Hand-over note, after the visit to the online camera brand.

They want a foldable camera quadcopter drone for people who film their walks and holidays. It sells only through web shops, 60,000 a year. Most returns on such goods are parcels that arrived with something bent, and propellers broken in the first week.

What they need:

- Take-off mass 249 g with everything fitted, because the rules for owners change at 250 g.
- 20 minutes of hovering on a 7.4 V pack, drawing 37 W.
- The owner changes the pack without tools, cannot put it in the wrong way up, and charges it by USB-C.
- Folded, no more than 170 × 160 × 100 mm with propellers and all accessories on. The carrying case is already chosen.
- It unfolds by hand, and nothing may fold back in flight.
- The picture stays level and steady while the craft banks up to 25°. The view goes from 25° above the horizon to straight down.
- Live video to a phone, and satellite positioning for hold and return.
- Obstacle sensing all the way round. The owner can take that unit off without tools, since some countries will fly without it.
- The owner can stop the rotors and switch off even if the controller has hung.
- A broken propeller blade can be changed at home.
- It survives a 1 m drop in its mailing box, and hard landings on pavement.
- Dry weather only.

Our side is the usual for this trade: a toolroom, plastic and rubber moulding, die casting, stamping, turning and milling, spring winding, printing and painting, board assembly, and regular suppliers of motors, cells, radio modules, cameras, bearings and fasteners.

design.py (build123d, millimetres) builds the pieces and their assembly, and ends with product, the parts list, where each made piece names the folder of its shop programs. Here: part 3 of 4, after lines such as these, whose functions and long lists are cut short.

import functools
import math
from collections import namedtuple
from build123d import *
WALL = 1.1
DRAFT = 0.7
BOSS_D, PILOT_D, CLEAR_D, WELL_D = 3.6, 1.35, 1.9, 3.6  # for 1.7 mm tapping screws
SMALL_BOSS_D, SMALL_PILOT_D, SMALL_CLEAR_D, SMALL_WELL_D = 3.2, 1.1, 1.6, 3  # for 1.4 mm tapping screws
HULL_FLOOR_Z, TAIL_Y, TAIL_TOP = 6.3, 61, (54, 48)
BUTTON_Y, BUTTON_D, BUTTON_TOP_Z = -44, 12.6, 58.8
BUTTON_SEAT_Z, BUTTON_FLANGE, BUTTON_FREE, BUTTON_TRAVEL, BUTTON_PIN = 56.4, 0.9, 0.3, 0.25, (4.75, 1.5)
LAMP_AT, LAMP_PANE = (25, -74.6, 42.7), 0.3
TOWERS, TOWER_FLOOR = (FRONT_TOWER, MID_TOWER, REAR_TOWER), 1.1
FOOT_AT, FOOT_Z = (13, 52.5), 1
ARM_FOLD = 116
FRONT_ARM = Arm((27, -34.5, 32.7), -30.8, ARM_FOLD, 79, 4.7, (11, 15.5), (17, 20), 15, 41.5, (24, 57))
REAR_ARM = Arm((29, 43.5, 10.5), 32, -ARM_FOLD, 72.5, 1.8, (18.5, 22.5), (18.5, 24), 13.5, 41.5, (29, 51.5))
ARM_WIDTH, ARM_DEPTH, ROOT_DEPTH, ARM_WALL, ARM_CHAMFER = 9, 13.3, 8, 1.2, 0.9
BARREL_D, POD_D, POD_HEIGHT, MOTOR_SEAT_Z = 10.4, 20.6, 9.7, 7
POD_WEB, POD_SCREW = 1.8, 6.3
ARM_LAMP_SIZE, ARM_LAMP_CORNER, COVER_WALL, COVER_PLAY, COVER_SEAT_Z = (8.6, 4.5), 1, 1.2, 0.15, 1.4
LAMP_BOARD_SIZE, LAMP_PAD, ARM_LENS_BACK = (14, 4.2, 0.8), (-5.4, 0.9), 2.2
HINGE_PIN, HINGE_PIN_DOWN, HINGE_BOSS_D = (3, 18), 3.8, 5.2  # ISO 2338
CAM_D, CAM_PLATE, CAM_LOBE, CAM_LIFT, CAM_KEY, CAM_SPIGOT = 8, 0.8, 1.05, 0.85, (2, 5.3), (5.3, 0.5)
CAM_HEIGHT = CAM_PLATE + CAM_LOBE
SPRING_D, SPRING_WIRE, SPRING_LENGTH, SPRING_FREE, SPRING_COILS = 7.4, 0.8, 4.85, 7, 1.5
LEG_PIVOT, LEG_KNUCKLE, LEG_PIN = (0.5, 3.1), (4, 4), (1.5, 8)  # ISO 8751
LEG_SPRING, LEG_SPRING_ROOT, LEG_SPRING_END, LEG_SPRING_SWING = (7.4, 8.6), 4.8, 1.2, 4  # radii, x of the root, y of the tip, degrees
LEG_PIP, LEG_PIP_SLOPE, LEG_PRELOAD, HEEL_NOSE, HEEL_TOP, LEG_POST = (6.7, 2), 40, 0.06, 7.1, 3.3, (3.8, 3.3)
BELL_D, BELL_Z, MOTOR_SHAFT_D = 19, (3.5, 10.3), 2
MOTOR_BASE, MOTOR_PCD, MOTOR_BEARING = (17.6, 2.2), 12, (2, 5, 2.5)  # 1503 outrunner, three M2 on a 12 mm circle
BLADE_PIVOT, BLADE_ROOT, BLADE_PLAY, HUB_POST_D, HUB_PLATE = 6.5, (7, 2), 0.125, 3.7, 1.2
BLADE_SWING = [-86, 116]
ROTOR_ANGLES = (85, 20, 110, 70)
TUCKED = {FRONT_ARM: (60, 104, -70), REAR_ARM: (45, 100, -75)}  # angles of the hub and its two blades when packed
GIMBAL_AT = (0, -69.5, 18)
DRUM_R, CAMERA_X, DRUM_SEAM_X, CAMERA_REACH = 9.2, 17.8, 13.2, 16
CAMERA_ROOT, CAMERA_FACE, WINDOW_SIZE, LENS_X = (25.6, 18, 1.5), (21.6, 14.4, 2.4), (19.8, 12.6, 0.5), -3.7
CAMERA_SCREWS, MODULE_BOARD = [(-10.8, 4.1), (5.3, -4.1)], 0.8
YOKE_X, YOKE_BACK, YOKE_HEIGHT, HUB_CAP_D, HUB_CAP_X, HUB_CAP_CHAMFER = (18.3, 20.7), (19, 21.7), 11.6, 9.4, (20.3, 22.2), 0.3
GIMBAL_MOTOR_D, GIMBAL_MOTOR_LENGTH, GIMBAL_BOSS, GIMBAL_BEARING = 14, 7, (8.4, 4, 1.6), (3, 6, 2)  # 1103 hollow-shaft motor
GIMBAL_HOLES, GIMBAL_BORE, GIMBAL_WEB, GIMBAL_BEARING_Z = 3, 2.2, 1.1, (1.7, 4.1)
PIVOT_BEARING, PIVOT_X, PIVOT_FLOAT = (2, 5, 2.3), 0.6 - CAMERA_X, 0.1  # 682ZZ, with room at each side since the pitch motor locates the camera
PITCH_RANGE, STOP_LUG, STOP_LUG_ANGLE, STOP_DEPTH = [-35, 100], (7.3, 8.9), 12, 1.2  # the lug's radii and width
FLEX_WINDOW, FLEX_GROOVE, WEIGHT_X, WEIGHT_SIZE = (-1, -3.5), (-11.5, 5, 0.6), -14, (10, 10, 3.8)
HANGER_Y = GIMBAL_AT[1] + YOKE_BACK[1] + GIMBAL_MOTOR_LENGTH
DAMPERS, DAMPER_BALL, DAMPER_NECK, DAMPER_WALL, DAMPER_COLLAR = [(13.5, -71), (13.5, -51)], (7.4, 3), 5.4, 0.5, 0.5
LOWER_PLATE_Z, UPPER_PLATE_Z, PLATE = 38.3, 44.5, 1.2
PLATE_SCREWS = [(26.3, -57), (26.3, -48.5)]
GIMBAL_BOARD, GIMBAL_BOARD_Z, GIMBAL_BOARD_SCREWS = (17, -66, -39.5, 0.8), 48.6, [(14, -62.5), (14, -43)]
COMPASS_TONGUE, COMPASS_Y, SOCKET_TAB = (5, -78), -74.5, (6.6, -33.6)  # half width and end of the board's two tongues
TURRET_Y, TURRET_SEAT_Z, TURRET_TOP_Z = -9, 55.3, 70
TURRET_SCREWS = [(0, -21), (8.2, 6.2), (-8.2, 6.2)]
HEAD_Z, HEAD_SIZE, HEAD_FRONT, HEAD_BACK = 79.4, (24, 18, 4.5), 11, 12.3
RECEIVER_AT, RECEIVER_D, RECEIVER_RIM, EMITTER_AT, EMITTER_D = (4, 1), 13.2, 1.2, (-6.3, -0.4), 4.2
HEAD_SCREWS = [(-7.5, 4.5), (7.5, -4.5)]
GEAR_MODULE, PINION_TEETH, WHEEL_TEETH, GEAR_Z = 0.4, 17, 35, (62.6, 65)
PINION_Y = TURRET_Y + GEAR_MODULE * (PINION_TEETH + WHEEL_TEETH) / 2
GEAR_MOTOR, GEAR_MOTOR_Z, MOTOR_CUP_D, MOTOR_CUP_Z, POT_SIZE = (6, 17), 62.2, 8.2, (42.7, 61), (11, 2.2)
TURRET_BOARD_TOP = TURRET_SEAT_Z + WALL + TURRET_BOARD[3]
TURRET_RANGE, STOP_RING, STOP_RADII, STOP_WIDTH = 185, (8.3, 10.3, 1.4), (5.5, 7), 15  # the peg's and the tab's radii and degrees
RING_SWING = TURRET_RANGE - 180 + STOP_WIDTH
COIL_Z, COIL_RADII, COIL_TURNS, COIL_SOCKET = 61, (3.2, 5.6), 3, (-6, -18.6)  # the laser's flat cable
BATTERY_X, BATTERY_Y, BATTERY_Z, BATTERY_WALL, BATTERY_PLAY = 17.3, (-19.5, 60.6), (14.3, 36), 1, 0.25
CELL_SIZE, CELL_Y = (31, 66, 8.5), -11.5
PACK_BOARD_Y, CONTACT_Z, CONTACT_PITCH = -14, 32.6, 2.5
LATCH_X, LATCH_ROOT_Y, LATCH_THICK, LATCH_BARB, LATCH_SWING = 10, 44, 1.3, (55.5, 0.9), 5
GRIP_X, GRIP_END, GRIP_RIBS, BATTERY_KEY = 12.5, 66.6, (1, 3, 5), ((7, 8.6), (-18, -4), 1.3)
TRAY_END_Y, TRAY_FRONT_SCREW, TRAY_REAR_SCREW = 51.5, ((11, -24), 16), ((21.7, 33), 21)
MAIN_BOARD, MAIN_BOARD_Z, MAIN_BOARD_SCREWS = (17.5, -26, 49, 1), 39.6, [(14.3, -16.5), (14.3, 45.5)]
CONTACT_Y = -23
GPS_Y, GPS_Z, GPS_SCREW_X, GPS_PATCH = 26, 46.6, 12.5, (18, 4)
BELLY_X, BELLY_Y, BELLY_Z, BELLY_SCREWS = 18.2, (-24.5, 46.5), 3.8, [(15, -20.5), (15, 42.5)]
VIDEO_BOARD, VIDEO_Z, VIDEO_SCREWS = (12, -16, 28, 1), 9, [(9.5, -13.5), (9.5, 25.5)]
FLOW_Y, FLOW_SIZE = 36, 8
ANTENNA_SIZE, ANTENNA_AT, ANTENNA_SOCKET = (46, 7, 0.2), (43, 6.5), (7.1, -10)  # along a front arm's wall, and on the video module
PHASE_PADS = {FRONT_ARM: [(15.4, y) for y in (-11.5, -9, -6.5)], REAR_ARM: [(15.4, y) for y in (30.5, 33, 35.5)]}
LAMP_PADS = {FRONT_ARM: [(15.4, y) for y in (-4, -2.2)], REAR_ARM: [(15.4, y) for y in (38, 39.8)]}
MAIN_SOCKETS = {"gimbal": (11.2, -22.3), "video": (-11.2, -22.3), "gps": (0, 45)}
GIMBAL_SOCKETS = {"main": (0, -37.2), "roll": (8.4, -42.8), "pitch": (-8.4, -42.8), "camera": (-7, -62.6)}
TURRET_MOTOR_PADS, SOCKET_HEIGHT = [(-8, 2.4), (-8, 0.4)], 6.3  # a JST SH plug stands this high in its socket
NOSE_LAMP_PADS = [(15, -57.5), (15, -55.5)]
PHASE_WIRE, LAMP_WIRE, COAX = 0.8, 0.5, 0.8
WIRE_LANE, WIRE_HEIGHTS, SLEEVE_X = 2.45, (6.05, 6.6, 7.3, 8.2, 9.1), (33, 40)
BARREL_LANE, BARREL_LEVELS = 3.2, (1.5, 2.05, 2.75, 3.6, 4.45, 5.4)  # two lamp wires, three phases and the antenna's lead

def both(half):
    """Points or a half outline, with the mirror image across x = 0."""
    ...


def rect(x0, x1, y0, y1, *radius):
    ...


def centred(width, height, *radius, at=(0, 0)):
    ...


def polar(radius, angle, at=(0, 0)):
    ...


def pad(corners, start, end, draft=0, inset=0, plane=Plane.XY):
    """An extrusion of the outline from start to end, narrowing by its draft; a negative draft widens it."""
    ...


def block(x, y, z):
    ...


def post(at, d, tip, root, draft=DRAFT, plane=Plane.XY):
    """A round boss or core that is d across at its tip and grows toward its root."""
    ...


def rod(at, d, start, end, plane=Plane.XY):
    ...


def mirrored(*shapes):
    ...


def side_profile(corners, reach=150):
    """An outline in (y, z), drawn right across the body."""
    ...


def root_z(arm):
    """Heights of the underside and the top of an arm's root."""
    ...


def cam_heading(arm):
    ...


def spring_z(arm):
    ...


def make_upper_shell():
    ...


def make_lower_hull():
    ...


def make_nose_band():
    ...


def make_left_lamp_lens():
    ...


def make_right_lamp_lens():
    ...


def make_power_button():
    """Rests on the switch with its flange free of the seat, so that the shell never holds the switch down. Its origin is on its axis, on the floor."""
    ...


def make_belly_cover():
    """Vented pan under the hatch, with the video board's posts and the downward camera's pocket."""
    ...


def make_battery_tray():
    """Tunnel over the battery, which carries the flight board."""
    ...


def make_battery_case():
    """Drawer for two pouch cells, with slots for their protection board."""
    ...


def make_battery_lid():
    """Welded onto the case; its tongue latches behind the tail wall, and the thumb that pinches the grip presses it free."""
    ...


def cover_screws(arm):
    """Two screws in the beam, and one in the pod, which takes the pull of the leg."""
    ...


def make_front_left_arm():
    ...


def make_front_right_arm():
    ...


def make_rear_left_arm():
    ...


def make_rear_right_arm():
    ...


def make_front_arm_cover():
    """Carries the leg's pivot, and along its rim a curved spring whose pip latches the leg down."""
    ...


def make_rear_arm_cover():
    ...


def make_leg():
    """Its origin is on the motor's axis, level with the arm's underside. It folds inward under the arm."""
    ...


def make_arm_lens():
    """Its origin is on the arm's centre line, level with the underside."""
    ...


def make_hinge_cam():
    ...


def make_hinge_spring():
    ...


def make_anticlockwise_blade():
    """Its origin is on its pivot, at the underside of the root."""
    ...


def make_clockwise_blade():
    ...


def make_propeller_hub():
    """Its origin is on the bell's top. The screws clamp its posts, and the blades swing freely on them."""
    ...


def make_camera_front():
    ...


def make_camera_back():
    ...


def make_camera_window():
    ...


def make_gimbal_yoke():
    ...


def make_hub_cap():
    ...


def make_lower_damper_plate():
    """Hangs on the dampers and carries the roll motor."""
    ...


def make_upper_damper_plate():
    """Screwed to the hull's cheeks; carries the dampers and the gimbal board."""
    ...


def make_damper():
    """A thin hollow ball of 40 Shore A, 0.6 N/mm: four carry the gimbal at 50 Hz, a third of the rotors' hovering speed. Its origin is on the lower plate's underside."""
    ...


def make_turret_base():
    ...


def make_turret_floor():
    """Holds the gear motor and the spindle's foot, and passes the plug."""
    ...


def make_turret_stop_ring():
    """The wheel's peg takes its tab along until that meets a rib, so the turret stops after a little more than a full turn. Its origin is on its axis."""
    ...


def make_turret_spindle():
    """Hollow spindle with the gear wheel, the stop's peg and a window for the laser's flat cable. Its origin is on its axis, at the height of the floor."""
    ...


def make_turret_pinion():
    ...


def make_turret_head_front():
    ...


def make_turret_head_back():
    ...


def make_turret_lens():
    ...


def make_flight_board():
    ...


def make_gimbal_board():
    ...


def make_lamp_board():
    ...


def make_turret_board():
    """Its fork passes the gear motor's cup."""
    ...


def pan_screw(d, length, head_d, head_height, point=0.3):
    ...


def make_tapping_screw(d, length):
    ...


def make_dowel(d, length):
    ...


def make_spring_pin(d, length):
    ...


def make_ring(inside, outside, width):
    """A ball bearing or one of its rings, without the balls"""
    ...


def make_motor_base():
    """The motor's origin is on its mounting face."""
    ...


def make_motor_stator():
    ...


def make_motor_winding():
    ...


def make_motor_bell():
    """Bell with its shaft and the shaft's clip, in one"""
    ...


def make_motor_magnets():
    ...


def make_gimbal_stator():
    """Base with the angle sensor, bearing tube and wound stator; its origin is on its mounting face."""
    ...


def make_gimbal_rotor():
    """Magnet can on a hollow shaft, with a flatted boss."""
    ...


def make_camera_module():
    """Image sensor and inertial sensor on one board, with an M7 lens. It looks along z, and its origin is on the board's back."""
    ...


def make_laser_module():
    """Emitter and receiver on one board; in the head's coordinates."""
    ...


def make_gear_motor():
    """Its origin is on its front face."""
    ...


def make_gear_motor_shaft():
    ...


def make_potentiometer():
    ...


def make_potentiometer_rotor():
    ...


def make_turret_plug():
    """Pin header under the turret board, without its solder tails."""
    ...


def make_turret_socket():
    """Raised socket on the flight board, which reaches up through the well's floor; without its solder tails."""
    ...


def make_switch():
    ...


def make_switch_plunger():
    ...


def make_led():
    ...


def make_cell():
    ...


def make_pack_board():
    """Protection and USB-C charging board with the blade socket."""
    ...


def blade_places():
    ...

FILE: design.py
def make_contact_block():
    """Four pointed blades on a block that hangs under the flight board."""
    with BuildPart() as contacts:
        add(block((-5.8, 5.8), (CONTACT_Y - 2, BATTERY_Y[0] - 0.3), (CONTACT_Z - 2.5, MAIN_BOARD_Z)))
        tip = PACK_BOARD_Y - 1
        plan, flank = both([(0.3, CONTACT_Y), (0.3, tip - 0.7), (0.1, tip)]), both([(1.5, CONTACT_Y), (1.5, tip - 0.9), (0.9, tip)])
        blade = pad(plan, -2, 2) & side_profile([(y, z) for z, y in flank])
        add([Pos(x, 0, CONTACT_Z) * blade for x in blade_places()])
    return contacts.part


def make_gps_module():
    """Patch antenna above the carrier, the receiver below; its origin is on the carrier's top."""
    size, height = GPS_PATCH
    with BuildPart() as gps:
        add(pad(centred(2 * GPS_SCREW_X + 5, size + 3, 2), -0.8, 0))
        add([pad(centred(size, size, 1.5), 0, height), rod((1.2, 1.2), 2, height, height + 0.4), block((-6, 6), (-5, 8), (-2.6, -0.8)), block((-4, 4), (8, 10.4), (-3, -0.8))])
        add(mirrored(rod((GPS_SCREW_X, 0), CLEAR_D, -2, 1)), mode=Mode.SUBTRACT)
    return gps.part


def make_video_module():
    """Video processor and Wi-Fi radio under two shields; its origin is on the board's underside."""
    half, front, back, thickness = VIDEO_BOARD
    with BuildPart() as video:
        add(pad(rect(-half, half, front, back, 1.5), 0, thickness))
        add([block((-9, 9), (-9, 11), (-1.6, 0)), block((-7, 7), (13, 23), (-1.6, 0)), block((-7.5, 7.5), (2, 17), (thickness, thickness + 1.6))])
        add([block((x - 2.5, x + 2.5), (y - 1.5, y + 1.5), (thickness, thickness + 1.6)) for x, y in ((-3, front + 2), (3.5, front + 2), (0, back - 2))])
        add(mirrored(rod(ANTENNA_SOCKET, 2, thickness, thickness + 1.3)))
        add(mirrored(*(rod(at, SMALL_CLEAR_D, -1, 2) for at in VIDEO_SCREWS)), mode=Mode.SUBTRACT)
    return video.part


def make_heat_sink():
    with BuildPart() as sink:
        add(block((-9, 9), (-9, 11), (-0.6, 0)))
        add([block((x - 0.35, x + 0.35), (-9, 11), (-2, -0.6)) for x in range(-8, 9, 2)])
    return sink.part


def make_flow_camera():
    with BuildPart() as camera:
        add([pad(centred(FLOW_SIZE, FLOW_SIZE), 0, 4.5), rod((0, 0), 4, -0.7, 0)])
    return camera.part


def make_antenna():
    """Half-wave dipole on a flexible film, fed at its middle. Its origin is on its glued face."""
    length, width, thickness = ANTENNA_SIZE
    with BuildPart() as antenna:
        add([pad(centred(length, width, 0.5), 0, thickness), pad(centred(3, 2, 0.5), thickness, 1)])
    return antenna.part


def make_wire_sleeve():
    """Shrunk round an arm's five wires and glued to its wall, so that the hinge doesn't pull on their solder joints."""
    low, high = WIRE_HEIGHTS[0] - PHASE_WIRE / 2, WIRE_HEIGHTS[-1] + PHASE_WIRE / 2 + 0.1
    bundle = rect(-PHASE_WIRE / 2 - 0.05, PHASE_WIRE / 2 + 0.05, low, high, 0.3)
    return pad(bundle, *SLEEVE_X, inset=-0.25, plane=Plane.YZ) - pad(bundle, *SLEEVE_X, plane=Plane.YZ)


def make_balance_weight():
    return pad(centred(*WEIGHT_SIZE[:2], 1), 0, WEIGHT_SIZE[2])


def make_foot_pad():
    return post((0, 0), 3.4, -FOOT_Z, 0, 16.5)


# Where things sit. Arms, and all that they carry, count front left, front right, rear left, rear right.

CORNERS = [(FRONT_ARM, 1), (FRONT_ARM, -1), (REAR_ARM, 1), (REAR_ARM, -1)]
CORNER_NAMES = ["front left", "front right", "rear left", "rear right"]
SPIN = [-1, 1, 1, -1]
DOWN, TO_NOSE, TO_TAIL, TO_LEFT, TO_RIGHT = Rot(X=180), Rot(X=90), Rot(X=-90), Rot(Y=90), Rot(Y=-90)


def hinge_place(arm, side, z, heading):
    return Location((side * arm.hinge[0], arm.hinge[1], z), (0, 0, heading if side > 0 else 180 - heading))


def lamp_side(arm, side):
    """The side of the arm, in its own y, that has the lamp and the wires."""
    return -math.copysign(1, arm.fold) * side


ARM_PLACES = [hinge_place(arm, side, arm.hinge[2], arm.heading) for arm, side in CORNERS]
POD_PLACES = [place * Pos(arm.length, 0, 0) for place, (arm, _) in zip(ARM_PLACES, CORNERS)]
MOTOR_PLACES = [place * Pos(Z=MOTOR_SEAT_Z) for place in POD_PLACES]
ROTOR_PLACES = [place * Rot(Z=angle) for place, angle in zip(MOTOR_PLACES, ROTOR_ANGLES)]
HUB_PLACES = [place * Pos(Z=BELL_Z[1]) for place in ROTOR_PLACES]
BLADE_PLACES = [[place * Rot(Z=angle) * Pos(BLADE_PIVOT, 0, BLADE_PLAY) for angle in (0, 180)] for place in HUB_PLACES]
GIMBAL, HEAD = Pos(*GIMBAL_AT), Pos(0, TURRET_Y, HEAD_Z)
GIMBAL_MOTOR_PLACES = [Pos(0, HANGER_Y, GIMBAL_AT[2]) * TO_NOSE, GIMBAL * Pos(X=YOKE_X[0]) * TO_RIGHT * Rot(Z=90)]
MAIN_BOARD_TOP, GIMBAL_BOARD_TOP = MAIN_BOARD_Z + MAIN_BOARD[3], GIMBAL_BOARD_Z + GIMBAL_BOARD[3]


def spot(place, *point):
    return tuple(round(v, 3) for v in (place * Pos(*point)).position)


def way(place, *direction):
    return tuple(round(v, 4) for v in (place * Pos(*direction)).position - place.position)

def lead(d, finish, *stops):
    """A cable through (body, corner) stops, bent round each corner at over three diameters' radius."""
    points, through = [Vector(corner) for _, corner in stops], []
    for k, (body, _) in enumerate(stops):
        into = (points[max(k, 1)] - points[max(k, 1) - 1]).normalized()
        out = (points[k + 1] - points[k]).normalized() if 0 < k < len(stops) - 1 else into
        reach = max(3.3 * d * math.tan(math.radians(into.get_angle(out)) / 2), 0.4)
        marks = [(points[k] - into * reach, into), (points[k] + out * reach, out)] if 0 < k < len(stops) - 1 else [(points[k], into)]
        through += [[body, [round(v, 3) for v in point], [round(v, 4) for v in heading]] for point, heading in marks]
    return {"d": d, "finish": finish, "through": through}


def on(body, *corners, place=Location()):
    return [(body, spot(place, *corner)) for corner in corners]


def arm_wires(k):
    """Three phases and two lamp wires: down the channel, past the pivot boss, and through a loop that gives the 9 mm that folding takes, to the board's edge.
    Every motor's black, white and red lead goes to phase A, B and C of its driver."""
    (arm, side), place, body = CORNERS[k], ARM_PLACES[k], f"{CORNER_NAMES[k]} arm"
    lane, wires = lamp_side(arm, side), []
    for n, (x, y) in enumerate(LAMP_PADS[arm] + PHASE_PADS[arm][::side]):
        along, height, level = lane * WIRE_LANE, WIRE_HEIGHTS[n], arm.root + BARREL_LEVELS[n]
        if n < 2:
            start = (arm.lamp - LAMP_PAD[0], LAMP_PAD[1] * (1 - 2 * n))
            channel = [(*start, COVER_WALL + LAMP_BOARD_SIZE[2]), (*start, height), (SLEEVE_X[1] + 1.5, along, height)]
        else:
            across, high = n - 3, MOTOR_SEAT_Z + 1.2
            channel = [(arm.length - 4.5, across, high), (arm.length - 12.5, across, high), (arm.length - 19.5, along, height)]
        channel += [(arm.ramp[1] + 7, along, height), (arm.ramp[0] - 2, along, level), (3.8, along, level), (0.8, lane * BARREL_LANE, level)]
        z, apex = arm.hinge[2] + level, MAIN_BOARD_TOP + 4.3
        if arm is FRONT_ARM:
            nested, apex = BARREL_LEVELS[n] - BARREL_LEVELS[0], MAIN_BOARD_TOP + (6.4, 7, 3.3, 4.2, 5.1)[n]
            loop = [(-30.5 + nested, z), (-30.5 + nested, z - 7), (-18 - nested, z - 7), (-18 - nested, apex)]
            hull = on("body", (-6.3, lane * BARREL_LANE, level), place=place) + on("body", *((side * 20, *corner) for corner in loop), (side * x, y, apex))
        else:
            riser = (side * 20.1, arm.hinge[1] + (1.4, 0.7, -2.2, -1.3, -0.4)[n])
            hull = on(body, (-3, lane * BARREL_LANE, level), place=place) + on("body", (*riser, z), (riser[0], riser[1] + 8, z + 14), (*riser, apex), (side * x, y, apex))
        colour = ("black", "red", "black", "white", "red")[n]
        wires.append(lead(LAMP_WIRE if n < 2 else PHASE_WIRE, f"{colour} rubber", *on(body, *channel, place=place), *hull, *on("body", (side * x, y, MAIN_BOARD_TOP))))
    return wires


def antenna_lead(k):
    """From the dipole in a front arm through the hinge, and by a loop that lets the belly cover be plugged outside the hull, to the video module."""
    (arm, side), place, (x, z) = CORNERS[k], ARM_PLACES[k], ANTENNA_AT
    lane, level, low = lamp_side(arm, side), arm.root + BARREL_LEVELS[5], VIDEO_Z + VIDEO_BOARD[3] + 0.9
    channel = [(x - 1.5, -lane * WIRE_LANE, z), (arm.screws[0] - 2.5, -lane * WIRE_LANE, level), (arm.screws[0] - 6, lane * WIRE_LANE, level), (3.8, lane * WIRE_LANE, level), (0.8, lane * BARREL_LANE, level)]
    height = arm.hinge[2] + level
    hull = [(13.5, -36.5, height), (13.5, -36.5, 11), (8, -31, 11), (7.5, -30, 28), (7.3, -23.5, 28), (ANTENNA_SOCKET[0], -23.5, low), (ANTENNA_SOCKET[0], ANTENNA_SOCKET[1] - 1, low)]
    return lead(COAX, "grey rubber", *on(f"{CORNER_NAMES[k]} arm", *channel, place=place), *on("body", (-5.5, lane * BARREL_LANE, level), place=place),
                *on("body", *((side * x, y, z) for x, y, z in hull)))


def down_to(socket, top, rise):
    """The last two corners of a lead that is plugged into a board from above."""
    return [(*socket, top + rise), (*socket, top)]


def gimbal_cables():
    """The flat cables lie outside the motors: a loop behind the camera for the pitch, the yoke's groove, and a loop through the throat for the roll. Then the gimbal board's leads."""
    axis, behind, flex, video = GIMBAL_AT[2], HANGER_Y + 4, "black plastic", VIDEO_Z + VIDEO_BOARD[3] + 0.8
    (wx, wz), (gx, _, depth), (front, back) = FLEX_WINDOW, FLEX_GROOVE, YOKE_BACK
    high = YOKE_HEIGHT / 2 - depth + 0.2
    pitch_loop = lambda s: on("camera", (wx + s, 1.2, wz), (wx + s, 11.5, wz), place=GIMBAL) + on("yoke", (gx + s + 4, 14.5, -9), (gx + s, 15, high), place=GIMBAL)
    roll_loop = lambda s: on("yoke", (gx + s, back + 6, high), place=GIMBAL) + on("body", (gx + s + 1, behind - 1.5, axis - 7), (gx + s + 1, behind + 3, axis - 7))
    service_loop = [(-6, behind + 3, 36), (-4, -30.5, 36), (-3, -30.5, video), (-3, VIDEO_BOARD[1] + 0.5, video)]
    cables = [lead(0.4, flex, *pitch_loop(1), *roll_loop(1), *on("body", *service_loop)),
              lead(0.3, flex, *pitch_loop(0.5), *roll_loop(0.5), *on("body", (gx + 1.5, behind + 3, 42), (gx + 1, behind, 53), *down_to(GIMBAL_SOCKETS["camera"], GIMBAL_BOARD_TOP, 3.4))),
              lead(0.8, "black rubber", *on("body", (0, SOCKET_TAB[1], GIMBAL_BOARD_TOP + 1.5), (0, SOCKET_TAB[1] + 3.4, GIMBAL_BOARD_TOP + 1.5),
                                            *down_to(MAIN_SOCKETS["gimbal"], MAIN_BOARD_TOP, SOCKET_HEIGHT + 3)))]
    for step in (-0.5, 0.5):  # each motor's phases, and its sensor
        (x, y), s = GIMBAL_SOCKETS["pitch"], step - 1
        along_bar = [(YOKE_X[0] - 0.25, 6.8, step), (YOKE_X[0] - 0.3, 12, step), (YOKE_X[0] - 1.5, front - 1, step), (gx + s, front - 1, step), (gx + s, front - 1, high)]
        cables.append(lead(0.3, flex, *on("yoke", *along_bar, place=GIMBAL), *roll_loop(s), *on("body", (gx + s + 1, behind + 3, 42), (x + step, behind, 52.6), *down_to((x + step, y), GIMBAL_BOARD_TOP, 3.2))))
        x, y = GIMBAL_SOCKETS["roll"]
        cables.append(lead(0.3, flex, *on("body", (6.8, HANGER_Y - 0.6, axis - step), (10 + step, HANGER_Y - 0.6, axis - step), (10 + step, behind, axis + 4), (x + step, behind, 52.6),
                           *down_to((x + step, y), GIMBAL_BOARD_TOP, 3.2))))
    for side in (1, -1):
        for (x, y), dz, colour in zip(NOSE_LAMP_PADS, (1.25, -1.25), ("red", "black")):
            tail = (side * LAMP_AT[0], LAMP_AT[1] + 4, LAMP_AT[2] + dz)
            cables.append(lead(LAMP_WIRE, f"{colour} rubber", *on("body", tail, (tail[0], tail[1] + 1.9, tail[2]), (side * (20.3 + 0.3 * dz), tail[1] + 2.2, tail[2]), (side * (20.3 + 0.3 * dz), -66, 52.3),
                                                                    *down_to((side * x, y), GIMBAL_BOARD_TOP, 2.9))))
    return cables


def turret_cables():
    """The laser's flat cable, 2.5 wide, is threaded by its bare end down the spindle and out of its window, and lies round it as a clock spring. The gear motor's wires rise in their channel."""
    axis, (inner, outer), quarters = (0, TURRET_Y), COIL_RADII, 4 * COIL_TURNS
    laser = lead(0.2, "white plastic", *on("turret head", (0, 1.3, 0.5), (0, 1.3, -1.5), (0, 0, -5), (0, 0, COIL_Z - HEAD_Z), (0.8 - inner, 0, COIL_Z - HEAD_Z), place=HEAD))
    for k in range(1, quarters + 1):
        radius, angle = inner + (outer - inner) * k / quarters, 180 + 90 * k
        laser["through"].append(["turret head" if k < 2 else "body", spot(Pos(Z=COIL_Z), *polar(radius, angle, axis)), way(Rot(Z=angle), 0, 1, 0)])
    laser["through"].append(["body", [COIL_SOCKET[0], COIL_SOCKET[1] + 2, TURRET_BOARD_TOP + 0.8], [0, -1, 0]])
    cables, tail = [laser], GEAR_MOTOR_Z - GEAR_MOTOR[1]
    for (x, y), side, colour in zip(TURRET_MOTOR_PADS, (1, -1), ("red", "black")):
        lane = PINION_Y + side * 0.25
        cables.append(lead(0.4, f"{colour} rubber", *on("body", (side - 0.1, lane, tail), (side - 0.1, lane, tail - 1.25), (-3.7, lane, tail - 1.25), (-3.7, lane, TURRET_BOARD_TOP + 2.6),
                                                        *down_to((x, y), TURRET_BOARD_TOP, 2.6))))
    return cables


def body_cables():
    """Leads of the GPS module, the belly and the battery. The first two have a loop, so that the upper shell and the belly cover are plugged before they are put on."""
    video_top, gps, rise = VIDEO_Z + VIDEO_BOARD[3], GPS_Z - 1.9, SOCKET_HEIGHT + 2.5
    gps_loop = [(0, GPS_Y + 10.4, gps), (0, GPS_Y + 13.2, gps), (11, GPS_Y + 13.2, gps), (10, 50.5, 43), (-10, 50.5, 43), (-10, 42, 48.5)]
    video_loop = [(3.5, VIDEO_BOARD[1] + 0.5, video_top + 0.8), (3.5, -27, video_top + 0.8), (3.5, -27, 34), (3.5, -34, 34), (3.5, -34, 14), (-1, -28, 14), (-1, -28, 38), (-9, -28.5, MAIN_BOARD_TOP + rise)]
    cables = [lead(0.7, "black rubber", *on("body", *gps_loop, *down_to(MAIN_SOCKETS["gps"], MAIN_BOARD_TOP, rise))),
              lead(0.8, "black rubber", *on("body", *video_loop, *down_to(MAIN_SOCKETS["video"], MAIN_BOARD_TOP, rise))),
              lead(0.3, "#c98a2b plastic", *on("body", (0, FLOW_Y - FLOW_SIZE / 2, BELLY_Z + 5), (0, FLOW_Y - 5.2, BELLY_Z + 5), (0, VIDEO_BOARD[2] + 1, video_top + 0.8), (0, VIDEO_BOARD[2] - 0.5, video_top + 0.8)))]
    for side in (1, -1):
        for z in (BATTERY_Z[0] + BATTERY_WALL + CELL_SIZE[2] * (k + 0.5) for k in (0, 1)):
            cables.append(lead(0.3, "nickel", *on("battery", (side * 8, CELL_Y, z), (side * 8, PACK_BOARD_Y + 1, z))))
    return cables


if __name__ == "__main__":
    body_screw, tower_screw = (make_tapping_screw(1.7, length) for length in (5, 6))
    small_screw, case_screw = (make_tapping_screw(1.4, length) for length in (4, 5))
    motor_screw, propeller_screw, gimbal_screw = pan_screw(2, 4, 4, 1.6), pan_screw(1.6, 5, 3.2, 1.3, 0.2), pan_screw(1.4, 2.5, 2.5, 0.7, 0.15)
    hinge_pin, leg_pin, pivot_pin = make_dowel(*HINGE_PIN), make_spring_pin(LEG_PIN[0] + 0.04, LEG_PIN[1]), make_dowel(PIVOT_BEARING[0], 5)
    motor_base, motor_stator, motor_winding, motor_bell, motor_magnets = make_motor_base(), make_motor_stator(), make_motor_winding(), make_motor_bell(), make_motor_magnets()
    motor_bearing, gimbal_bearing = make_ring(MOTOR_BEARING[0] + 0.04, *MOTOR_BEARING[1:]), make_ring(GIMBAL_BEARING[0] + 0.04, *GIMBAL_BEARING[1:])
    front_cover, rear_cover, leg, arm_lens, lamp_board = make_front_arm_cover(), make_rear_arm_cover(), make_leg(), make_arm_lens(), make_lamp_board()
    cam, spring, hub, ccw_blade, cw_blade = make_hinge_cam(), make_hinge_spring(), make_propeller_hub(), make_anticlockwise_blade(), make_clockwise_blade()
    damper, hub_cap, gimbal_stator, gimbal_rotor = make_damper(), make_hub_cap(), make_gimbal_stator(), make_gimbal_rotor()
    led, cell, antenna, foot_pad, sleeve = make_led(), make_cell(), make_antenna(), make_foot_pad(), make_wire_sleeve()
    arms = list(zip(CORNERS, ARM_PLACES))
    antenna_wall = ARM_WIDTH / 2 - ARM_WALL - (ANTENNA_AT[1] - FRONT_ARM.root) * math.tan(math.radians(DRAFT))
    bearing_at = GIMBAL * Pos(X=PIVOT_X) * TO_LEFT

    assembly = Compound(children=[
        Location() * make_lower_hull(),  # Lower hull-1
        Location() * make_upper_shell(),  # Upper shell-1
        Location() * make_nose_band(),  # Nose band-1
        Location() * make_left_lamp_lens(),  # Left lamp lens-1
        Location() * make_right_lamp_lens(),  # Right lamp lens-1
        *[Pos(*at) * TO_NOSE * Rot(Z=90) * led for at in both([LAMP_AT])],  # Nose lamp
        Pos(Y=BUTTON_Y) * make_power_button(),  # Power button-1
        *[Pos(*at, top - TOWER_FLOOR) * DOWN * tower_screw for place, top in TOWERS for at in both([place])],  # Shell screw
        *[Pos(*at, FOOT_Z) * foot_pad for at in both([FOOT_AT])],  # Foot pad
        Location() * make_belly_cover(),  # Belly cover-1
        Pos(Z=VIDEO_Z) * make_video_module(),  # Video module-1
        Pos(Z=VIDEO_Z - 1.6) * make_heat_sink(),  # Heat sink-1
        Pos(0, FLOW_Y, BELLY_Z + WALL) * make_flow_camera(),  # Downward camera-1
        Location() * make_battery_tray(),  # Battery tray-1
        Pos(Z=MAIN_BOARD_Z) * make_flight_board(),  # Flight board-1
        Location() * make_contact_block(),  # Contact block-1
        Location() * make_turret_socket(),  # Turret socket-1
        Pos(0, GPS_Y, GPS_Z) * make_gps_module(),  # GPS module-1
        *[place * Pos(x, 0, COVER_SEAT_Z) * DOWN * body_screw for (arm, _), place in arms for x in cover_screws(arm)],  # Body screw
        *[Pos(*at, HULL_FLOOR_Z - 1) * DOWN * body_screw for at in both(BELLY_SCREWS)],  # Body screw
        *[Pos(*at, top + WALL) * body_screw for place, top in (TRAY_FRONT_SCREW, TRAY_REAR_SCREW) for at in both([place])],  # Body screw
        *[Pos(*at, UPPER_PLATE_Z + PLATE) * body_screw for at in both(PLATE_SCREWS)],  # Body screw
        *[Pos(*at, GPS_Z - 0.8) * DOWN * body_screw for at in both([(GPS_SCREW_X, GPS_Y)])],  # Body screw
        *[Pos(*at, VIDEO_Z + VIDEO_BOARD[3]) * small_screw for at in both(VIDEO_SCREWS)],  # Small screw
        *[Pos(*at, GIMBAL_BOARD_TOP) * small_screw for at in both(GIMBAL_BOARD_SCREWS)],  # Small screw
        *[Pos(*at, MAIN_BOARD_TOP) * small_screw for at in both(MAIN_BOARD_SCREWS)],  # Small screw
        Location() * make_battery_case(),  # Battery case-1
        Location() * make_battery_lid(),  # Battery lid-1
        *[Pos(0, CELL_Y, BATTERY_Z[0] + BATTERY_WALL + k * CELL_SIZE[2]) * cell for k in (0, 1)],  # Cell
        Location() * make_pack_board(),  # Pack board-1
        ARM_PLACES[0] * make_front_left_arm(),  # Front left arm-1
        ARM_PLACES[1] * make_front_right_arm(),  # Front right arm-1
        ARM_PLACES[2] * make_rear_left_arm(),  # Rear left arm-1
        ARM_PLACES[3] * make_rear_right_arm(),  # Rear right arm-1
        *[place * front_cover for place in ARM_PLACES[:2]],  # Front arm cover
        *[place * rear_cover for place in ARM_PLACES[2:]],  # Rear arm cover
        *[place * Pos(X=arm.lamp) * Rot(Z=90 + 90 * lamp_side(arm, side)) * arm_lens for (arm, side), place in arms],  # Arm lens
        *[place * Pos(arm.lamp, 0, COVER_WALL) * Rot(Z=180) * lamp_board for (arm, _), place in arms],  # Lamp board
        *[place * Pos(Y=lamp_side(arm, side) * WIRE_LANE) * sleeve for (arm, side), place in arms],  # Wire sleeve
        *[place * Pos(ANTENNA_AT[0], side * antenna_wall, ANTENNA_AT[1]) * Rot(X=side * (90 + DRAFT)) * antenna for (_, side), place in arms[:2]],  # Antenna
        *[place * leg for place in POD_PLACES[:2]],  # Leg
        *[place * Pos(LEG_PIVOT[0], LEG_PIN[1] / 2, LEG_PIVOT[1]) * TO_NOSE * leg_pin for place in POD_PLACES[:2]],  # Leg pin
        *[hinge_place(arm, side, root_z(arm)[0] - HINGE_PIN_DOWN, 0) * hinge_pin for arm, side in CORNERS],  # Hinge pin
        *[hinge_place(arm, side, spring_z(arm) - CAM_HEIGHT, cam_heading(arm)) * cam for arm, side in CORNERS],  # Hinge cam
        *[hinge_place(arm, side, spring_z(arm), 0) * spring for arm, side in CORNERS],  # Hinge spring
        *[place * motor_base for place in MOTOR_PLACES],  # Motor base
        *[place * motor_stator for place in MOTOR_PLACES],  # Motor stator
        *[place * motor_winding for place in MOTOR_PLACES],  # Motor winding
        *[place * Pos(Z=z) * motor_bearing for place in MOTOR_PLACES for z in (0, 8 - MOTOR_BEARING[2])],  # Motor bearing
        *[place * motor_bell for place in ROTOR_PLACES],  # Motor bell
        *[place * motor_magnets for place in ROTOR_PLACES],  # Motor magnets
        *[place * Pos(*polar(MOTOR_PCD / 2, angle), -POD_WEB) * DOWN * motor_screw for place in MOTOR_PLACES for angle in (0, 120, 240)],  # Motor screw
        *[place * hub for place in HUB_PLACES],  # Propeller hub
        *[place * cw_blade for k in (0, 3) for place in BLADE_PLACES[k]],  # Clockwise blade
        *[place * ccw_blade for k in (1, 2) for place in BLADE_PLACES[k]],  # Anticlockwise blade
        *[place * Pos(Z=BLADE_ROOT[1] + BLADE_PLAY + HUB_PLATE) * propeller_screw for pair in BLADE_PLACES for place in pair],  # Propeller screw
        Location() * make_upper_damper_plate(),  # Upper damper plate-1
        Location() * make_lower_damper_plate(),  # Lower damper plate-1
        *[Pos(*at, LOWER_PLATE_Z) * damper for at in both(DAMPERS)],  # Damper
        Pos(Z=GIMBAL_BOARD_Z) * make_gimbal_board(),  # Gimbal board-1
        Pos(0, BUTTON_Y, GIMBAL_BOARD_TOP) * make_switch(),  # Switch-1
        Pos(0, BUTTON_Y, GIMBAL_BOARD_TOP) * make_switch_plunger(),  # Switch plunger-1
        *[place * gimbal_stator for place in GIMBAL_MOTOR_PLACES],  # Gimbal stator
        *[place * gimbal_rotor for place in GIMBAL_MOTOR_PLACES],  # Gimbal rotor
        *[place * Pos(Z=z) * gimbal_bearing for place in GIMBAL_MOTOR_PLACES for z in GIMBAL_BEARING_Z],  # Gimbal bearing
        *[place * Pos(x, 0, -GIMBAL_WEB) * DOWN * gimbal_screw for place in GIMBAL_MOTOR_PLACES for x in (GIMBAL_HOLES, -GIMBAL_HOLES)],  # Gimbal screw
        *[GIMBAL * Pos(x, YOKE_BACK[0], 0) * TO_NOSE * gimbal_screw for x in (GIMBAL_HOLES, -GIMBAL_HOLES)],  # Gimbal screw
        GIMBAL * make_gimbal_yoke(),  # Gimbal yoke-1
        GIMBAL * Pos(WEIGHT_X, YOKE_BACK[1], 0) * TO_TAIL * make_balance_weight(),  # Balance weight-1
        *[GIMBAL * turn * Pos(Z=HUB_CAP_X[0]) * hub_cap for turn in (TO_LEFT, TO_RIGHT)],  # Hub cap
        GIMBAL * Pos(X=-HUB_CAP_X[0]) * TO_LEFT * pivot_pin,  # Pivot pin-1
        bearing_at * make_ring(PIVOT_BEARING[0], 3.2, PIVOT_BEARING[2]),  # Pivot inner ring-1
        bearing_at * make_ring(3.26, *PIVOT_BEARING[1:]),  # Pivot outer ring-1
        GIMBAL * make_camera_front(),  # Camera front-1
        GIMBAL * make_camera_back(),  # Camera back-1
        GIMBAL * TO_NOSE * Pos(X=LENS_X) * make_camera_module(),  # Camera module-1
        GIMBAL * TO_NOSE * Pos(Z=CAMERA_REACH - WINDOW_SIZE[2] - 0.1) * make_camera_window(),  # Camera window-1
        *[place * Pos(x, TOWER_FLOOR, z) * TO_TAIL * case_screw for place, holes in ((GIMBAL, CAMERA_SCREWS), (HEAD, HEAD_SCREWS)) for x, z in holes],  # Case screw
        *[Pos(*at, TURRET_SEAT_Z) * DOWN * case_screw for at in TURRET_SCREWS],  # Case screw
        Location() * make_turret_base(),  # Turret base-1
        Location() * make_turret_floor(),  # Turret floor-1
        Pos(Z=TURRET_SEAT_Z + WALL) * make_turret_board(),  # Turret board-1
        Location() * make_turret_plug(),  # Turret plug-1
        Pos(Y=TURRET_Y) * make_turret_spindle(),  # Turret spindle-1
        Pos(0, TURRET_Y, GEAR_Z[1] + 0.15) * make_turret_stop_ring(),  # Turret stop ring-1
        Pos(0, PINION_Y, GEAR_Z[0]) * make_turret_pinion(),  # Turret pinion-1
        Pos(0, PINION_Y, GEAR_MOTOR_Z) * make_gear_motor(),  # Gear motor-1
        Pos(0, PINION_Y, GEAR_MOTOR_Z) * make_gear_motor_shaft(),  # Gear motor shaft-1
        Pos(0, TURRET_Y, TURRET_BOARD_TOP + POT_SIZE[1]) * make_potentiometer(),  # Potentiometer-1
        Pos(0, TURRET_Y, TURRET_BOARD_TOP + POT_SIZE[1]) * make_potentiometer_rotor(),  # Potentiometer rotor-1
        HEAD * make_turret_head_front(),  # Turret head front-1
        HEAD * make_turret_head_back(),  # Turret head back-1
        HEAD * make_laser_module(),  # Laser module-1
        HEAD * TO_NOSE * Pos(*RECEIVER_AT, HEAD_FRONT - 0.6) * make_turret_lens(),  # Turret lens-1
    ])

    GREY, BLACK, DARK, STEEL = "#6c6e72 plastic", "#1b1b1c plastic", "#2b2b2c plastic", "blackened steel"
    UP, BELOW, AHEAD, BEHIND, LEFT, RIGHT = [0, 0, 1], [0, 0, -1], [0, -1, 0], [0, 1, 0], [1, 0, 0], [-1, 0, 0]
    MOTOR = "brushless outrunner motor 1503, 2700 rpm/V, 7.4 V, 5 A"
    GIMBAL_MOTOR = "brushless gimbal motor 1103 with hollow shaft and Hall angle sensor, 7.4 V, 0.5 A"
    GEAR_MOTOR_NAME, POT, SWITCH = "planetary gear motor 6 mm, 88:1, 3 V, 0.2 A", "hollow-shaft potentiometer 10k with two wipers a quarter turn apart, reads 360 degrees", "tactile switch 4 x 3, 12 V, 50 mA, 2.6 N"

    def made(material, finish, *names):
        return {name: {"folder": name.lower().replace(" ", "_"), "material": material, "finish": finish} for name in names}

    def bought(name, finish, grams, **more):
        return {"bought": name, "finish": finish, "grams": grams, **more}

    def tapped(d, pitch, places, z0, z1):
        return [{"male": False, "d": d, "pitch": pitch, "from": [*at, z0], "to": [*at, z1]} for at in places]

    def copies(name, first, last=None):
        return [f"{name}-{n}" for n in range(first, (last or first) + 1)]

    def share(name, k, each=1):
        """The copies of a piece that belong to corner k."""
        return copies(name, k * each + 1, (k + 1) * each)

    def put(names, direction=None, travel=20):
        names = [names] if isinstance(names, str) else names
        return {"put": names, "from": list(direction), "travel": travel} if direction else {"put": names}

    def arm_copy(k):
        return f"{CORNER_NAMES[k].capitalize()} arm-1"

    def cover_copy(k):
        return f"{'Front' if k < 2 else 'Rear'} arm cover-{k % 2 + 1}"

    def blade_copies(k):
        return share("Clockwise blade" if SPIN[k] < 0 else "Anticlockwise blade", k // 2, 2)

    def motor_fixed(k):
        return share("Motor base", k) + share("Motor stator", k) + share("Motor winding", k) + share("Motor bearing", k, 2)

    def motor_moving(k):
        return share("Motor bell", k) + share("Motor magnets", k)

    def gimbal_motor(k):
        return share("Gimbal stator", k) + share("Gimbal bearing", k, 2) + share("Gimbal rotor", k)

    def stowed(k):
        """Before an arm folds, its blades are turned into line with it and its leg is folded."""
        return {f"{CORNER_NAMES[k]} rotor": -ROTOR_ANGLES[k], **({f"{CORNER_NAMES[k]} leg": 90} if k < 2 else {})}

    bodies, joints, stops, joins, limbs, followers, springs, drives, arm_steps = {"body": ["Lower hull-1"]}, [], [], [], [], [], [], [], []
    for k, ((arm, side), place) in enumerate(arms):
        corner, cam_copy, lamp, lens, grip = CORNER_NAMES[k], f"Hinge cam-{k + 1}", f"Lamp board-{k + 1}", f"Arm lens-{k + 1}", f"Wire sleeve-{k + 1}"
        hinge, seat = spot(place, 0, 0, arm.root), spring_z(arm)
        bodies[f"{corner} arm"] = [arm_copy(k), cover_copy(k), lamp, lens, grip, *motor_fixed(k), *share("Motor screw", k, 3), *share("Body screw", k, 3)]
        bodies[f"{corner} rotor"] = motor_moving(k) + share("Propeller hub", k) + share("Propeller screw", k, 2)
        bodies[f"{corner} cam"] = [cam_copy]
        joints += [{"name": f"{corner} fold", "type": "hinge", "on": "body", "moves": f"{corner} arm", "at": hinge, "axis": [0, 0, -lamp_side(arm, side)], "range": [0, ARM_FOLD],
                    "after": stowed(k), "holds_by": [cam_copy, arm_copy(k)]},
                   {"name": f"{corner} cam", "type": "slide", "on": "body", "moves": f"{corner} cam", "at": hinge, "axis": UP, "range": [0, CAM_LIFT]},
                   {"name": f"{corner} rotor", "type": "hinge", "on": f"{corner} arm", "moves": f"{corner} rotor", "at": spot(MOTOR_PLACES[k], 0, 0, 4), "axis": UP}]
        for n, (blade, pivot) in enumerate(zip(blade_copies(k), BLADE_PLACES[k]), 1):
            bodies[f"{corner} blade {n}"] = [blade]
            joints.append({"name": f"{corner} blade {n}", "type": "hinge", "on": f"{corner} rotor", "moves": f"{corner} blade {n}", "at": spot(pivot, 0, 0, 1),
                           "axis": [0, 0, SPIN[k]], "range": BLADE_SWING, "holds_by": "load"})
            stops += [{"joint": f"{corner} blade {n}", "at": end, "between": [blade, f"{stop}-{k + 1}"]} for end, stop in zip(BLADE_SWING, ("Motor bell", "Propeller hub"))]
        stops += [{"joint": f"{corner} fold", "at": end, "between": [arm_copy(k), "Lower hull-1"]} for end in (0, ARM_FOLD)]
        followers.append({"joint": f"{corner} cam", "between": [cam_copy, arm_copy(k)], "toward": -1})
        springs.append({"copy": f"Hinge spring-{k + 1}", "from": [f"{corner} cam", [*hinge[:2], seat]], "to": ["body", [*hinge[:2], seat + SPRING_LENGTH]]})
        drives.append({"joint": f"{corner} rotor", "by": [f"Motor stator-{k + 1}", f"Motor bell-{k + 1}"], "rated": 0.008, "peak": 0.013, "speed": 90000})
        joins += [[lamp, cover_copy(k), "glue"], [lens, arm_copy(k), "glue"], [grip, arm_copy(k), "glue"]]
        cover_steps, inside = [put(cover_copy(k)), put(lamp, UP)], [put(grip, BELOW), put(lens, BELOW)]
        if k < 2:
            leg_copy, pin, across = f"Leg-{k + 1}", f"Leg pin-{k + 1}", way(place, 0, 1, 0)
            bodies[f"{corner} leg"] = [leg_copy]
            bodies[f"{corner} arm"] += [pin, f"Antenna-{k + 1}"]
            joints.append({"name": f"{corner} leg", "type": "hinge", "on": f"{corner} arm", "moves": f"{corner} leg", "at": spot(POD_PLACES[k], LEG_PIVOT[0], 0, LEG_PIVOT[1]), "axis": across,
                           "range": [0, 90], "holds_by": [f"{corner} leg spring", leg_copy], "lifted": True})
            root = (arm.length + LEG_SPRING_ROOT, -math.sqrt((sum(LEG_SPRING) / 2) ** 2 - LEG_SPRING_ROOT ** 2))
            limbs.append({"name": f"{corner} leg spring", "of": cover_copy(k), "box": [[root[0] + 0.1, -POD_D / 2, -1], [arm.length + POD_D / 2, LEG_SPRING_END + 0.4, HEEL_TOP + 1]],
                          "at": spot(place, *root, HEEL_TOP / 2), "axis": BELOW, "range": [0, LEG_SPRING_SWING]})
            followers.append({"joint": f"{corner} leg spring", "between": [f"{corner} leg spring", leg_copy], "toward": -1})
            stops += [{"joint": f"{corner} leg", "at": end, "between": [leg_copy, cover_copy(k)]} for end in (0, 90)]
            joins.append([pin, cover_copy(k), "press"])  # the pin grips by its own spring, in the lugs as in the leg
            joins.append([f"Antenna-{k + 1}", arm_copy(k), "glue"])
            cover_steps += [put(leg_copy, BELOW), put(pin, across, 16)]
            inside.append(put(f"Antenna-{k + 1}", BELOW))
        arm_steps += [{"group": f"{corner} cover", "steps": cover_steps},
                      {"group": f"{corner} arm", "steps": [put(arm_copy(k)), put(motor_fixed(k) + motor_moving(k), UP), put(share("Motor screw", k, 3), BELOW), *inside,
                                                           put(f"@{corner} cover", BELOW), put(share("Body screw", k, 3), BELOW)]}]

    bodies.update({
        "yoke": ["Gimbal yoke-1", "Gimbal rotor-1", *gimbal_motor(1)[:-1], *copies("Gimbal screw", 3, 6), *copies("Hub cap", 1, 2), "Pivot pin-1", "Pivot inner ring-1", "Balance weight-1"],
        "camera": ["Camera front-1", "Camera back-1", "Camera module-1", "Camera window-1", "Gimbal rotor-2", "Pivot outer ring-1", *copies("Case screw", 1, 2)],
        "turret head": ["Turret spindle-1", "Turret head front-1", "Turret head back-1", "Laser module-1", "Turret lens-1", "Potentiometer rotor-1", *copies("Case screw", 3, 4)],
        "turret pinion": ["Turret pinion-1", "Gear motor shaft-1"],
        "turret stop ring": ["Turret stop ring-1"],
        "button": ["Power button-1", "Switch plunger-1"],
        "battery": ["Battery case-1", "Battery lid-1", "Cell-1", "Cell-2", "Pack board-1"]})
    rotors = lambda angle: {f"{corner} rotor": spin * angle for corner, spin in zip(CORNER_NAMES, SPIN)}
    tucked = {}

    for corner, (arm, _), spin, drawn in zip(CORNER_NAMES, CORNERS, SPIN, ROTOR_ANGLES):
        hub_angle, first, second = TUCKED[arm]
        tucked.update({f"{corner} rotor": spin * (2880 + hub_angle) - drawn, f"{corner} blade 1": first, f"{corner} blade 2": second})

    product = {
        "name": "ZD011 Pro folding camera quadcopter",
        "yearly": 60000,
        "pieces": {
            **made("ABS", GREY, "Lower hull", "Upper shell", "Power button", "Belly cover", "Battery case", "Battery lid"),
            **made("ABS", "#3e4148 plastic", "Nose band"),
            **made("PA6-GF30", "#54565a plastic", "Front left arm", "Front right arm", "Rear left arm", "Rear right arm", "Front arm cover", "Rear arm cover"),
            **made("PC-ABS", "#54565a plastic", "Leg"),
            **made("ABS", BLACK, "Battery tray", "Upper damper plate", "Camera front", "Camera back", "Hub cap", "Turret base", "Turret floor"),
            **made("ABS", DARK, "Turret head front", "Turret head back"),
            **made("PC-ABS", BLACK, "Lower damper plate", "Gimbal yoke"),
            **made("PC", "#5a5c60 plastic", "Left lamp lens", "Right lamp lens"),
            **made("PC", "clear", "Arm lens", "Camera window", "Turret lens"),
            **made("acetal (POM)", "white plastic", "Hinge cam", "Turret spindle", "Turret pinion", "Turret stop ring"),
            **made("PA6-GF30", "#333436 plastic", "Propeller hub", "Clockwise blade", "Anticlockwise blade"),
            **made("silicone", "black rubber", "Damper"),
            **made("stainless steel 304", "stainless steel", "Hinge spring"),
            **made("FR4", "green", "Flight board", "Gimbal board", "Lamp board", "Turret board"),
            "Shell screw": {"bought": "TAPPING 1.7x6", "finish": STEEL},
            "Body screw": {"bought": "TAPPING 1.7x5", "finish": STEEL},
            "Case screw": {"bought": "TAPPING 1.4x5", "finish": STEEL},
            "Small screw": {"bought": "TAPPING 1.4x4", "finish": STEEL},
            # The motor, propeller and gimbal screws come with a patch of thread locker
            "Motor screw": {"bought": "ISO7045 M2x4", "finish": STEEL},
            "Propeller screw": {"bought": "ISO7045 M1.6x5", "finish": STEEL},
            "Gimbal screw": bought("wafer-head precision screw M1.4 x 2.5", STEEL, 0.05, material="steel", threads=[{"male": True, "d": 1.4, "pitch": 0.3, "from": [0, 0, 0], "to": [0, 0, -2.5]}]),
            "Hinge pin": {"bought": "ISO2338 3x18"},
            "Leg pin": bought("light-duty coiled spring pin ISO 8751 1.5 x 8", STEEL, 0.04, material="spring steel"),
            "Pivot pin": {"bought": "ISO2338 2x5"},
            "Wire sleeve": bought("heat-shrink sleeve 3 mm, 7 long", "black rubber", 0.03),
            "Foot pad": {"bought": "FOOT 4x1"},
            "Nose lamp": {"bought": "LED 3", "finish": "clear"},
            "Motor base": bought(MOTOR, "black paint", 1.3, material="aluminium", threads=tapped(2, 0.4, [polar(MOTOR_PCD / 2, angle) for angle in (0, 120, 240)], 0, MOTOR_BASE[1])),
            "Motor stator": bought(MOTOR, "steel", 1.6),
            "Motor winding": bought(MOTOR, "copper", 1.3),
            "Motor bearing": bought(MOTOR, "steel", 0.2),
            "Motor bell": bought(MOTOR, "#6f6e6b paint", 2.9, material="aluminium", threads=tapped(1.6, 0.35, both([(BLADE_PIVOT, 0)]), BELL_Z[1], BELL_Z[1] - 1.6)),
            "Motor magnets": bought(MOTOR, "nickel", 1.6),
            "Gimbal stator": bought(GIMBAL_MOTOR, "copper", 1.7, threads=tapped(1.4, 0.3, both([(GIMBAL_HOLES, 0)]), 0, 1.9)),
            "Gimbal bearing": bought(GIMBAL_MOTOR, "steel", 0.2),
            "Gimbal rotor": bought(GIMBAL_MOTOR, "black paint", 1.8, threads=tapped(1.4, 0.3, both([(GIMBAL_HOLES, 0)]), GIMBAL_MOTOR_LENGTH + GIMBAL_BOSS[2], GIMBAL_MOTOR_LENGTH - 0.7)),
            "Pivot inner ring": bought("ball bearing 682ZZ, 2 x 5 x 2.3", "steel", 0.07),
            "Pivot outer ring": bought("ball bearing 682ZZ, 2 x 5 x 2.3", "steel", 0.13),
            "Gear motor": bought(GEAR_MOTOR_NAME, "steel", 1.2),
            "Gear motor shaft": bought(GEAR_MOTOR_NAME, "black plastic", 0.05),
            "Potentiometer": bought(POT, "black plastic", 0.3),
            "Potentiometer rotor": bought(POT, "white plastic", 0.05),
            "Switch": bought(SWITCH, "steel", 0.04),
            "Switch plunger": bought(SWITCH, "black plastic", 0.01),
            "Camera module": bought("camera module 1/5.5 inch with M7 lens and inertial sensor, 3.3 V, 0.4 W", "#24384f plastic", 2.2),
            "Laser module": bought("infrared laser ranging module, class 1, 3.3 V, 0.2 W", "#39414a plastic", 1.8),
            "GPS module": bought("GPS module with 18 mm patch antenna, 3.3 V, 0.1 W", "#d9b99b plastic", 6.5),
            "Video module": bought("Wi-Fi video and control link module, 2.4 GHz, 5 V, 1.5 W", "#1f5a3a plastic", 4.5),
            "Heat sink": bought("self-adhesive aluminium heat sink 18 x 20 x 2", "aluminium", 1, material="aluminium"),
            "Downward camera": bought("optical-flow camera module 8 x 8, 3.3 V, 0.1 W", "black plastic", 0.5),
            "Antenna": bought("self-adhesive flexible dipole antenna 2.4 GHz, 46 x 7, with 0.8 mm coaxial lead and U.FL plug", "black plastic", 0.4),
            "Balance weight": bought("self-adhesive steel balance weight 3 g", STEEL, 3, material="steel"),
            "Turret plug": bought("pin header 2 x 4, 2 mm pitch, 2 A", "black plastic", 0.15),
            "Turret socket": bought("raised socket strip 2 x 4, 2 mm pitch, 13.6 high, 2 A", "black plastic", 0.6),
            "Contact block": bought("battery blade connector, 4 pointed blades at 2.5 mm, 12 A each", "black plastic", 1),
            "Cell": bought("lithium-polymer pouch cell 853166, 3.7 V, 1800 mAh, 15 C", "aluminium", 32),
            "Pack board": bought("2S protection and USB-C charging board with thermistor and blade socket, 7.4 V, 25 A", "#1f5a3a plastic", 2.2)},
        "bodies": bodies,
        "joins": joins + [
            ["Left lamp lens-1", "Nose band-1", "glue"], ["Right lamp lens-1", "Nose band-1", "glue"], ["Nose lamp-1", "Left lamp lens-1", "glue"], ["Nose lamp-2", "Right lamp lens-1", "glue"],
            *([name, "Lower hull-1", "glue"] for name in copies("Foot pad", 1, 2)), *([name, "Lower hull-1", "press"] for name in copies("Hinge pin", 1, 4)),
            ["Heat sink-1", "Video module-1", "glue"], ["Downward camera-1", "Belly cover-1", "glue"], ["Contact block-1", "Flight board-1", "solder"], ["Switch-1", "Gimbal board-1", "solder"],
            # The lid is welded by ultrasound, and drawn with its welding bead melted down; the cells are held by adhesive tape
            ["Battery lid-1", "Battery case-1", "weld"], ["Cell-1", "Battery case-1", "glue"], ["Cell-2", "Cell-1", "glue"],
            # A damper is stretched through its holes, and its collars spring back
            *([name, plate, "snap"] for name in copies("Damper", 1, 4) for plate in ("Upper damper plate-1", "Lower damper plate-1")),
            *([name, "Gimbal yoke-1", "glue"] for name in copies("Hub cap", 1, 2)), ["Pivot pin-1", "Gimbal yoke-1", "glue"], ["Pivot inner ring-1", "Pivot pin-1", "press"],
            # The weight balances the pitch motor about the roll axis, so that the gimbal hangs level when it is off
            ["Balance weight-1", "Gimbal yoke-1", "glue"], ["Camera window-1", "Camera front-1", "glue"], ["Gimbal rotor-2", "Camera front-1", "glue"],
            ["Turret base-1", "Upper shell-1", "snap"], ["Gear motor-1", "Turret floor-1", "glue"], ["Turret pinion-1", "Gear motor shaft-1", "press"],
            ["Potentiometer-1", "Turret board-1", "solder"], ["Turret plug-1", "Turret board-1", "solder"], ["Turret socket-1", "Flight board-1", "solder"],
            # Flats drive the pinion and the potentiometer; both are shut in, so the fit only takes up their play
            ["Potentiometer rotor-1", "Turret spindle-1", "press"], ["Turret lens-1", "Turret head front-1", "glue"]],
        "joints": joints + [
            {"name": "gimbal roll", "type": "hinge", "on": "body", "moves": "yoke", "at": spot(GIMBAL_MOTOR_PLACES[0], 0, 0, 4), "axis": BEHIND, "range": [-30, 30]},
            # The controller holds the pitch between -30 and 90, and levels the camera before it lands
            {"name": "gimbal pitch", "type": "hinge", "on": "yoke", "moves": "camera", "at": GIMBAL_AT, "axis": LEFT, "range": PITCH_RANGE},
            # The turret's range ends where it has pushed the stop ring against a rib. It finds one end when it is switched on, and scans from -180 to 180
            {"name": "turret", "type": "hinge", "on": "body", "moves": "turret head", "at": [0, TURRET_Y, TURRET_TOP_Z - 2], "axis": UP, "range": [-TURRET_RANGE, TURRET_RANGE]},
            {"name": "turret stop ring", "type": "hinge", "on": "body", "moves": "turret stop ring", "at": [0, TURRET_Y, GEAR_Z[1] + 0.7], "axis": UP, "range": [-RING_SWING, RING_SWING]},
            {"name": "turret pinion", "type": "hinge", "on": "body", "moves": "turret pinion", "at": [0, PINION_Y, GEAR_MOTOR_Z], "axis": UP},
            {"name": "button", "type": "slide", "on": "body", "moves": "button", "at": [0, BUTTON_Y, BUTTON_SEAT_Z], "axis": BELOW, "range": [-BUTTON_FREE, BUTTON_TRAVEL], "holds_by": ["Switch-1", "Switch plunger-1"]},
            {"name": "battery", "type": "slide", "on": "body", "moves": "battery", "at": [0, 20, 25], "axis": BEHIND, "range": [0, 84], "comes_out": True, "after": {"battery latch": LATCH_SWING},
             "holds_by": ["Battery lid-1", "Upper shell-1"]}],
        "stops": stops + [{"joint": "button", "at": -BUTTON_FREE, "between": ["Power button-1", "Upper shell-1"]}, {"joint": "button", "at": BUTTON_TRAVEL, "between": ["Switch plunger-1", "Switch-1"]},
                          {"joint": "battery", "at": 0, "between": ["Battery case-1", "Battery tray-1"]},
                          *({"joint": "gimbal pitch", "at": end, "between": [half, "Gimbal yoke-1"]} for end, half in zip(PITCH_RANGE, ("Camera back-1", "Camera front-1"))),
                          *({"joint": "turret stop ring", "at": side * RING_SWING, "between": ["Turret stop ring-1", "Turret base-1"]} for side in (1, -1))],
        "limbs": limbs + [{"name": "battery latch", "of": "Battery lid-1", "box": [[-LATCH_X - 0.4, LATCH_ROOT_Y + 0.5, BATTERY_Z[1] - 1.5], [LATCH_X + 0.4, GRIP_END + 1, BATTERY_Z[1] + 3]],
                           "at": [0, LATCH_ROOT_Y, BATTERY_Z[1] - 0.5], "axis": RIGHT, "range": [0, LATCH_SWING]}],
        "couples": [{"follows": "turret pinion", "drive": "turret", "ratio": -WHEEL_TEETH / PINION_TEETH, "between": ["Turret pinion-1", "Turret spindle-1"]}],
        "followers": followers + [{"joint": "turret stop ring", "between": ["Turret stop ring-1", "Turret spindle-1"], "pushed": True}],
        "springs": springs,
        "drives": drives + [
            {"joint": "gimbal roll", "by": ["Gimbal stator-1", "Gimbal rotor-1"], "rated": 0.002, "peak": 0.004, "speed": 200},
            {"joint": "gimbal pitch", "by": ["Gimbal stator-2", "Gimbal rotor-2"], "rated": 0.002, "peak": 0.004, "speed": 200},
            {"joint": "turret", "by": ["Gear motor-1", "Gear motor shaft-1"], "rated": 0.008, "peak": 0.02, "speed": 360}],
        "tools": [{"on": "Camera front-1", "at": spot(GIMBAL, LENS_X, -CAMERA_REACH, 0), "payload_kg": 0}],
        "balances": True,
        # Rails: 7.4 V from the two cells through the pack board and the contact block (5 A hovering, 16 A peak). The pack board is the fuse:
        # it charges the cells, and cuts off at a short, at deep discharge and when hot. The pack fits only one way up.
        # The flight board makes 5 V (1 A; video module, arm lamps, turret motor) and 3.3 V (0.5 A; controllers, sensors, GPS, laser).
        # Each rotor motor: its own 8 A sensorless driver on the flight board, which the controller sets up by I2C, and three 28 AWG wires through the arm's hinge.
        # All four are wired alike; a strap on each driver's direction pin turns it as SPIN says.
        # It takes 1.1 A hovering and 3.7 A at full thrust, and is cooled by its own propeller.
        # Arm lamps: two wires each from the flight board. Nose lamps: two wires each from the gimbal board.
        # Gimbal board: 7.4 V, 1.2 A through a 1.5 A resettable fuse and an 8-way ribbon of 28 AWG, with two cores for each pole. The compass is on its tongue, 65 mm from the nearest rotor driver.
        # Gimbal motors and their Hall sensors: a driver each on the gimbal board, by flat cables; the camera's inertial sensor likewise.
        # Camera and downward camera: flat cables to the video module, which has a lead to the flight board and one to the antenna in each front arm.
        # Turret: an 8-way plug in its floor meets a socket in the well. Its motor has an H-bridge on the flight board, chopped to 3 V; its two wipers and the laser module go to the controller there.
        # Power button: the switch on the gimbal board starts the flight board's latch. While it is pressed, it turns the four rotor drivers off by their DRVOFF pins;
        # held for about 10 s, it drops the latch whatever the controller does. The regulators are then off, and the drivers sleep.
        "cables": [wire for k in range(4) for wire in arm_wires(k)] + [antenna_lead(k) for k in (0, 1)] + gimbal_cables() + turret_cables() + body_cables(),
        "order": [
            put("Lower hull-1"), put(copies("Foot pad", 1, 2), BELOW),
            put("Battery tray-1", UP, 40), put(copies("Body screw", 17, 20), UP, 35),
            {"group": "flight board", "steps": [put("Flight board-1"), put("Contact block-1", BELOW), put("Turret socket-1", UP)]},
            put("@flight board", UP), put(copies("Small screw", 9, 12), UP),
            put(copies("Hinge pin", 1, 4), UP, 45),
            *arm_steps, *(put(f"@{corner} arm", UP, 55) for corner in CORNER_NAMES),
            put(copies("Hinge cam", 1, 4), UP, 35), put(copies("Hinge spring", 1, 4), UP, 35),
            {"group": "camera", "steps": [put("Camera front-1"), put("Camera window-1", AHEAD), put("Camera module-1", BEHIND), put(gimbal_motor(1), BEHIND),
                                          put(["Pivot inner ring-1", "Pivot outer ring-1"], BEHIND), put("Camera back-1", BEHIND), put(copies("Case screw", 1, 2), BEHIND)]},
            {"group": "yoke", "steps": [put("Gimbal yoke-1"), put(gimbal_motor(0), BEHIND), put(copies("Gimbal screw", 5, 6), AHEAD, 35), put("@camera", AHEAD, 30),
                                        put(copies("Gimbal screw", 3, 4), LEFT), put("Pivot pin-1", RIGHT), put("Hub cap-1", LEFT), put("Hub cap-2", RIGHT), put("Balance weight-1", BEHIND)]},
            {"group": "gimbal board", "steps": [put("Gimbal board-1"), put(["Switch-1", "Switch plunger-1"], UP)]},
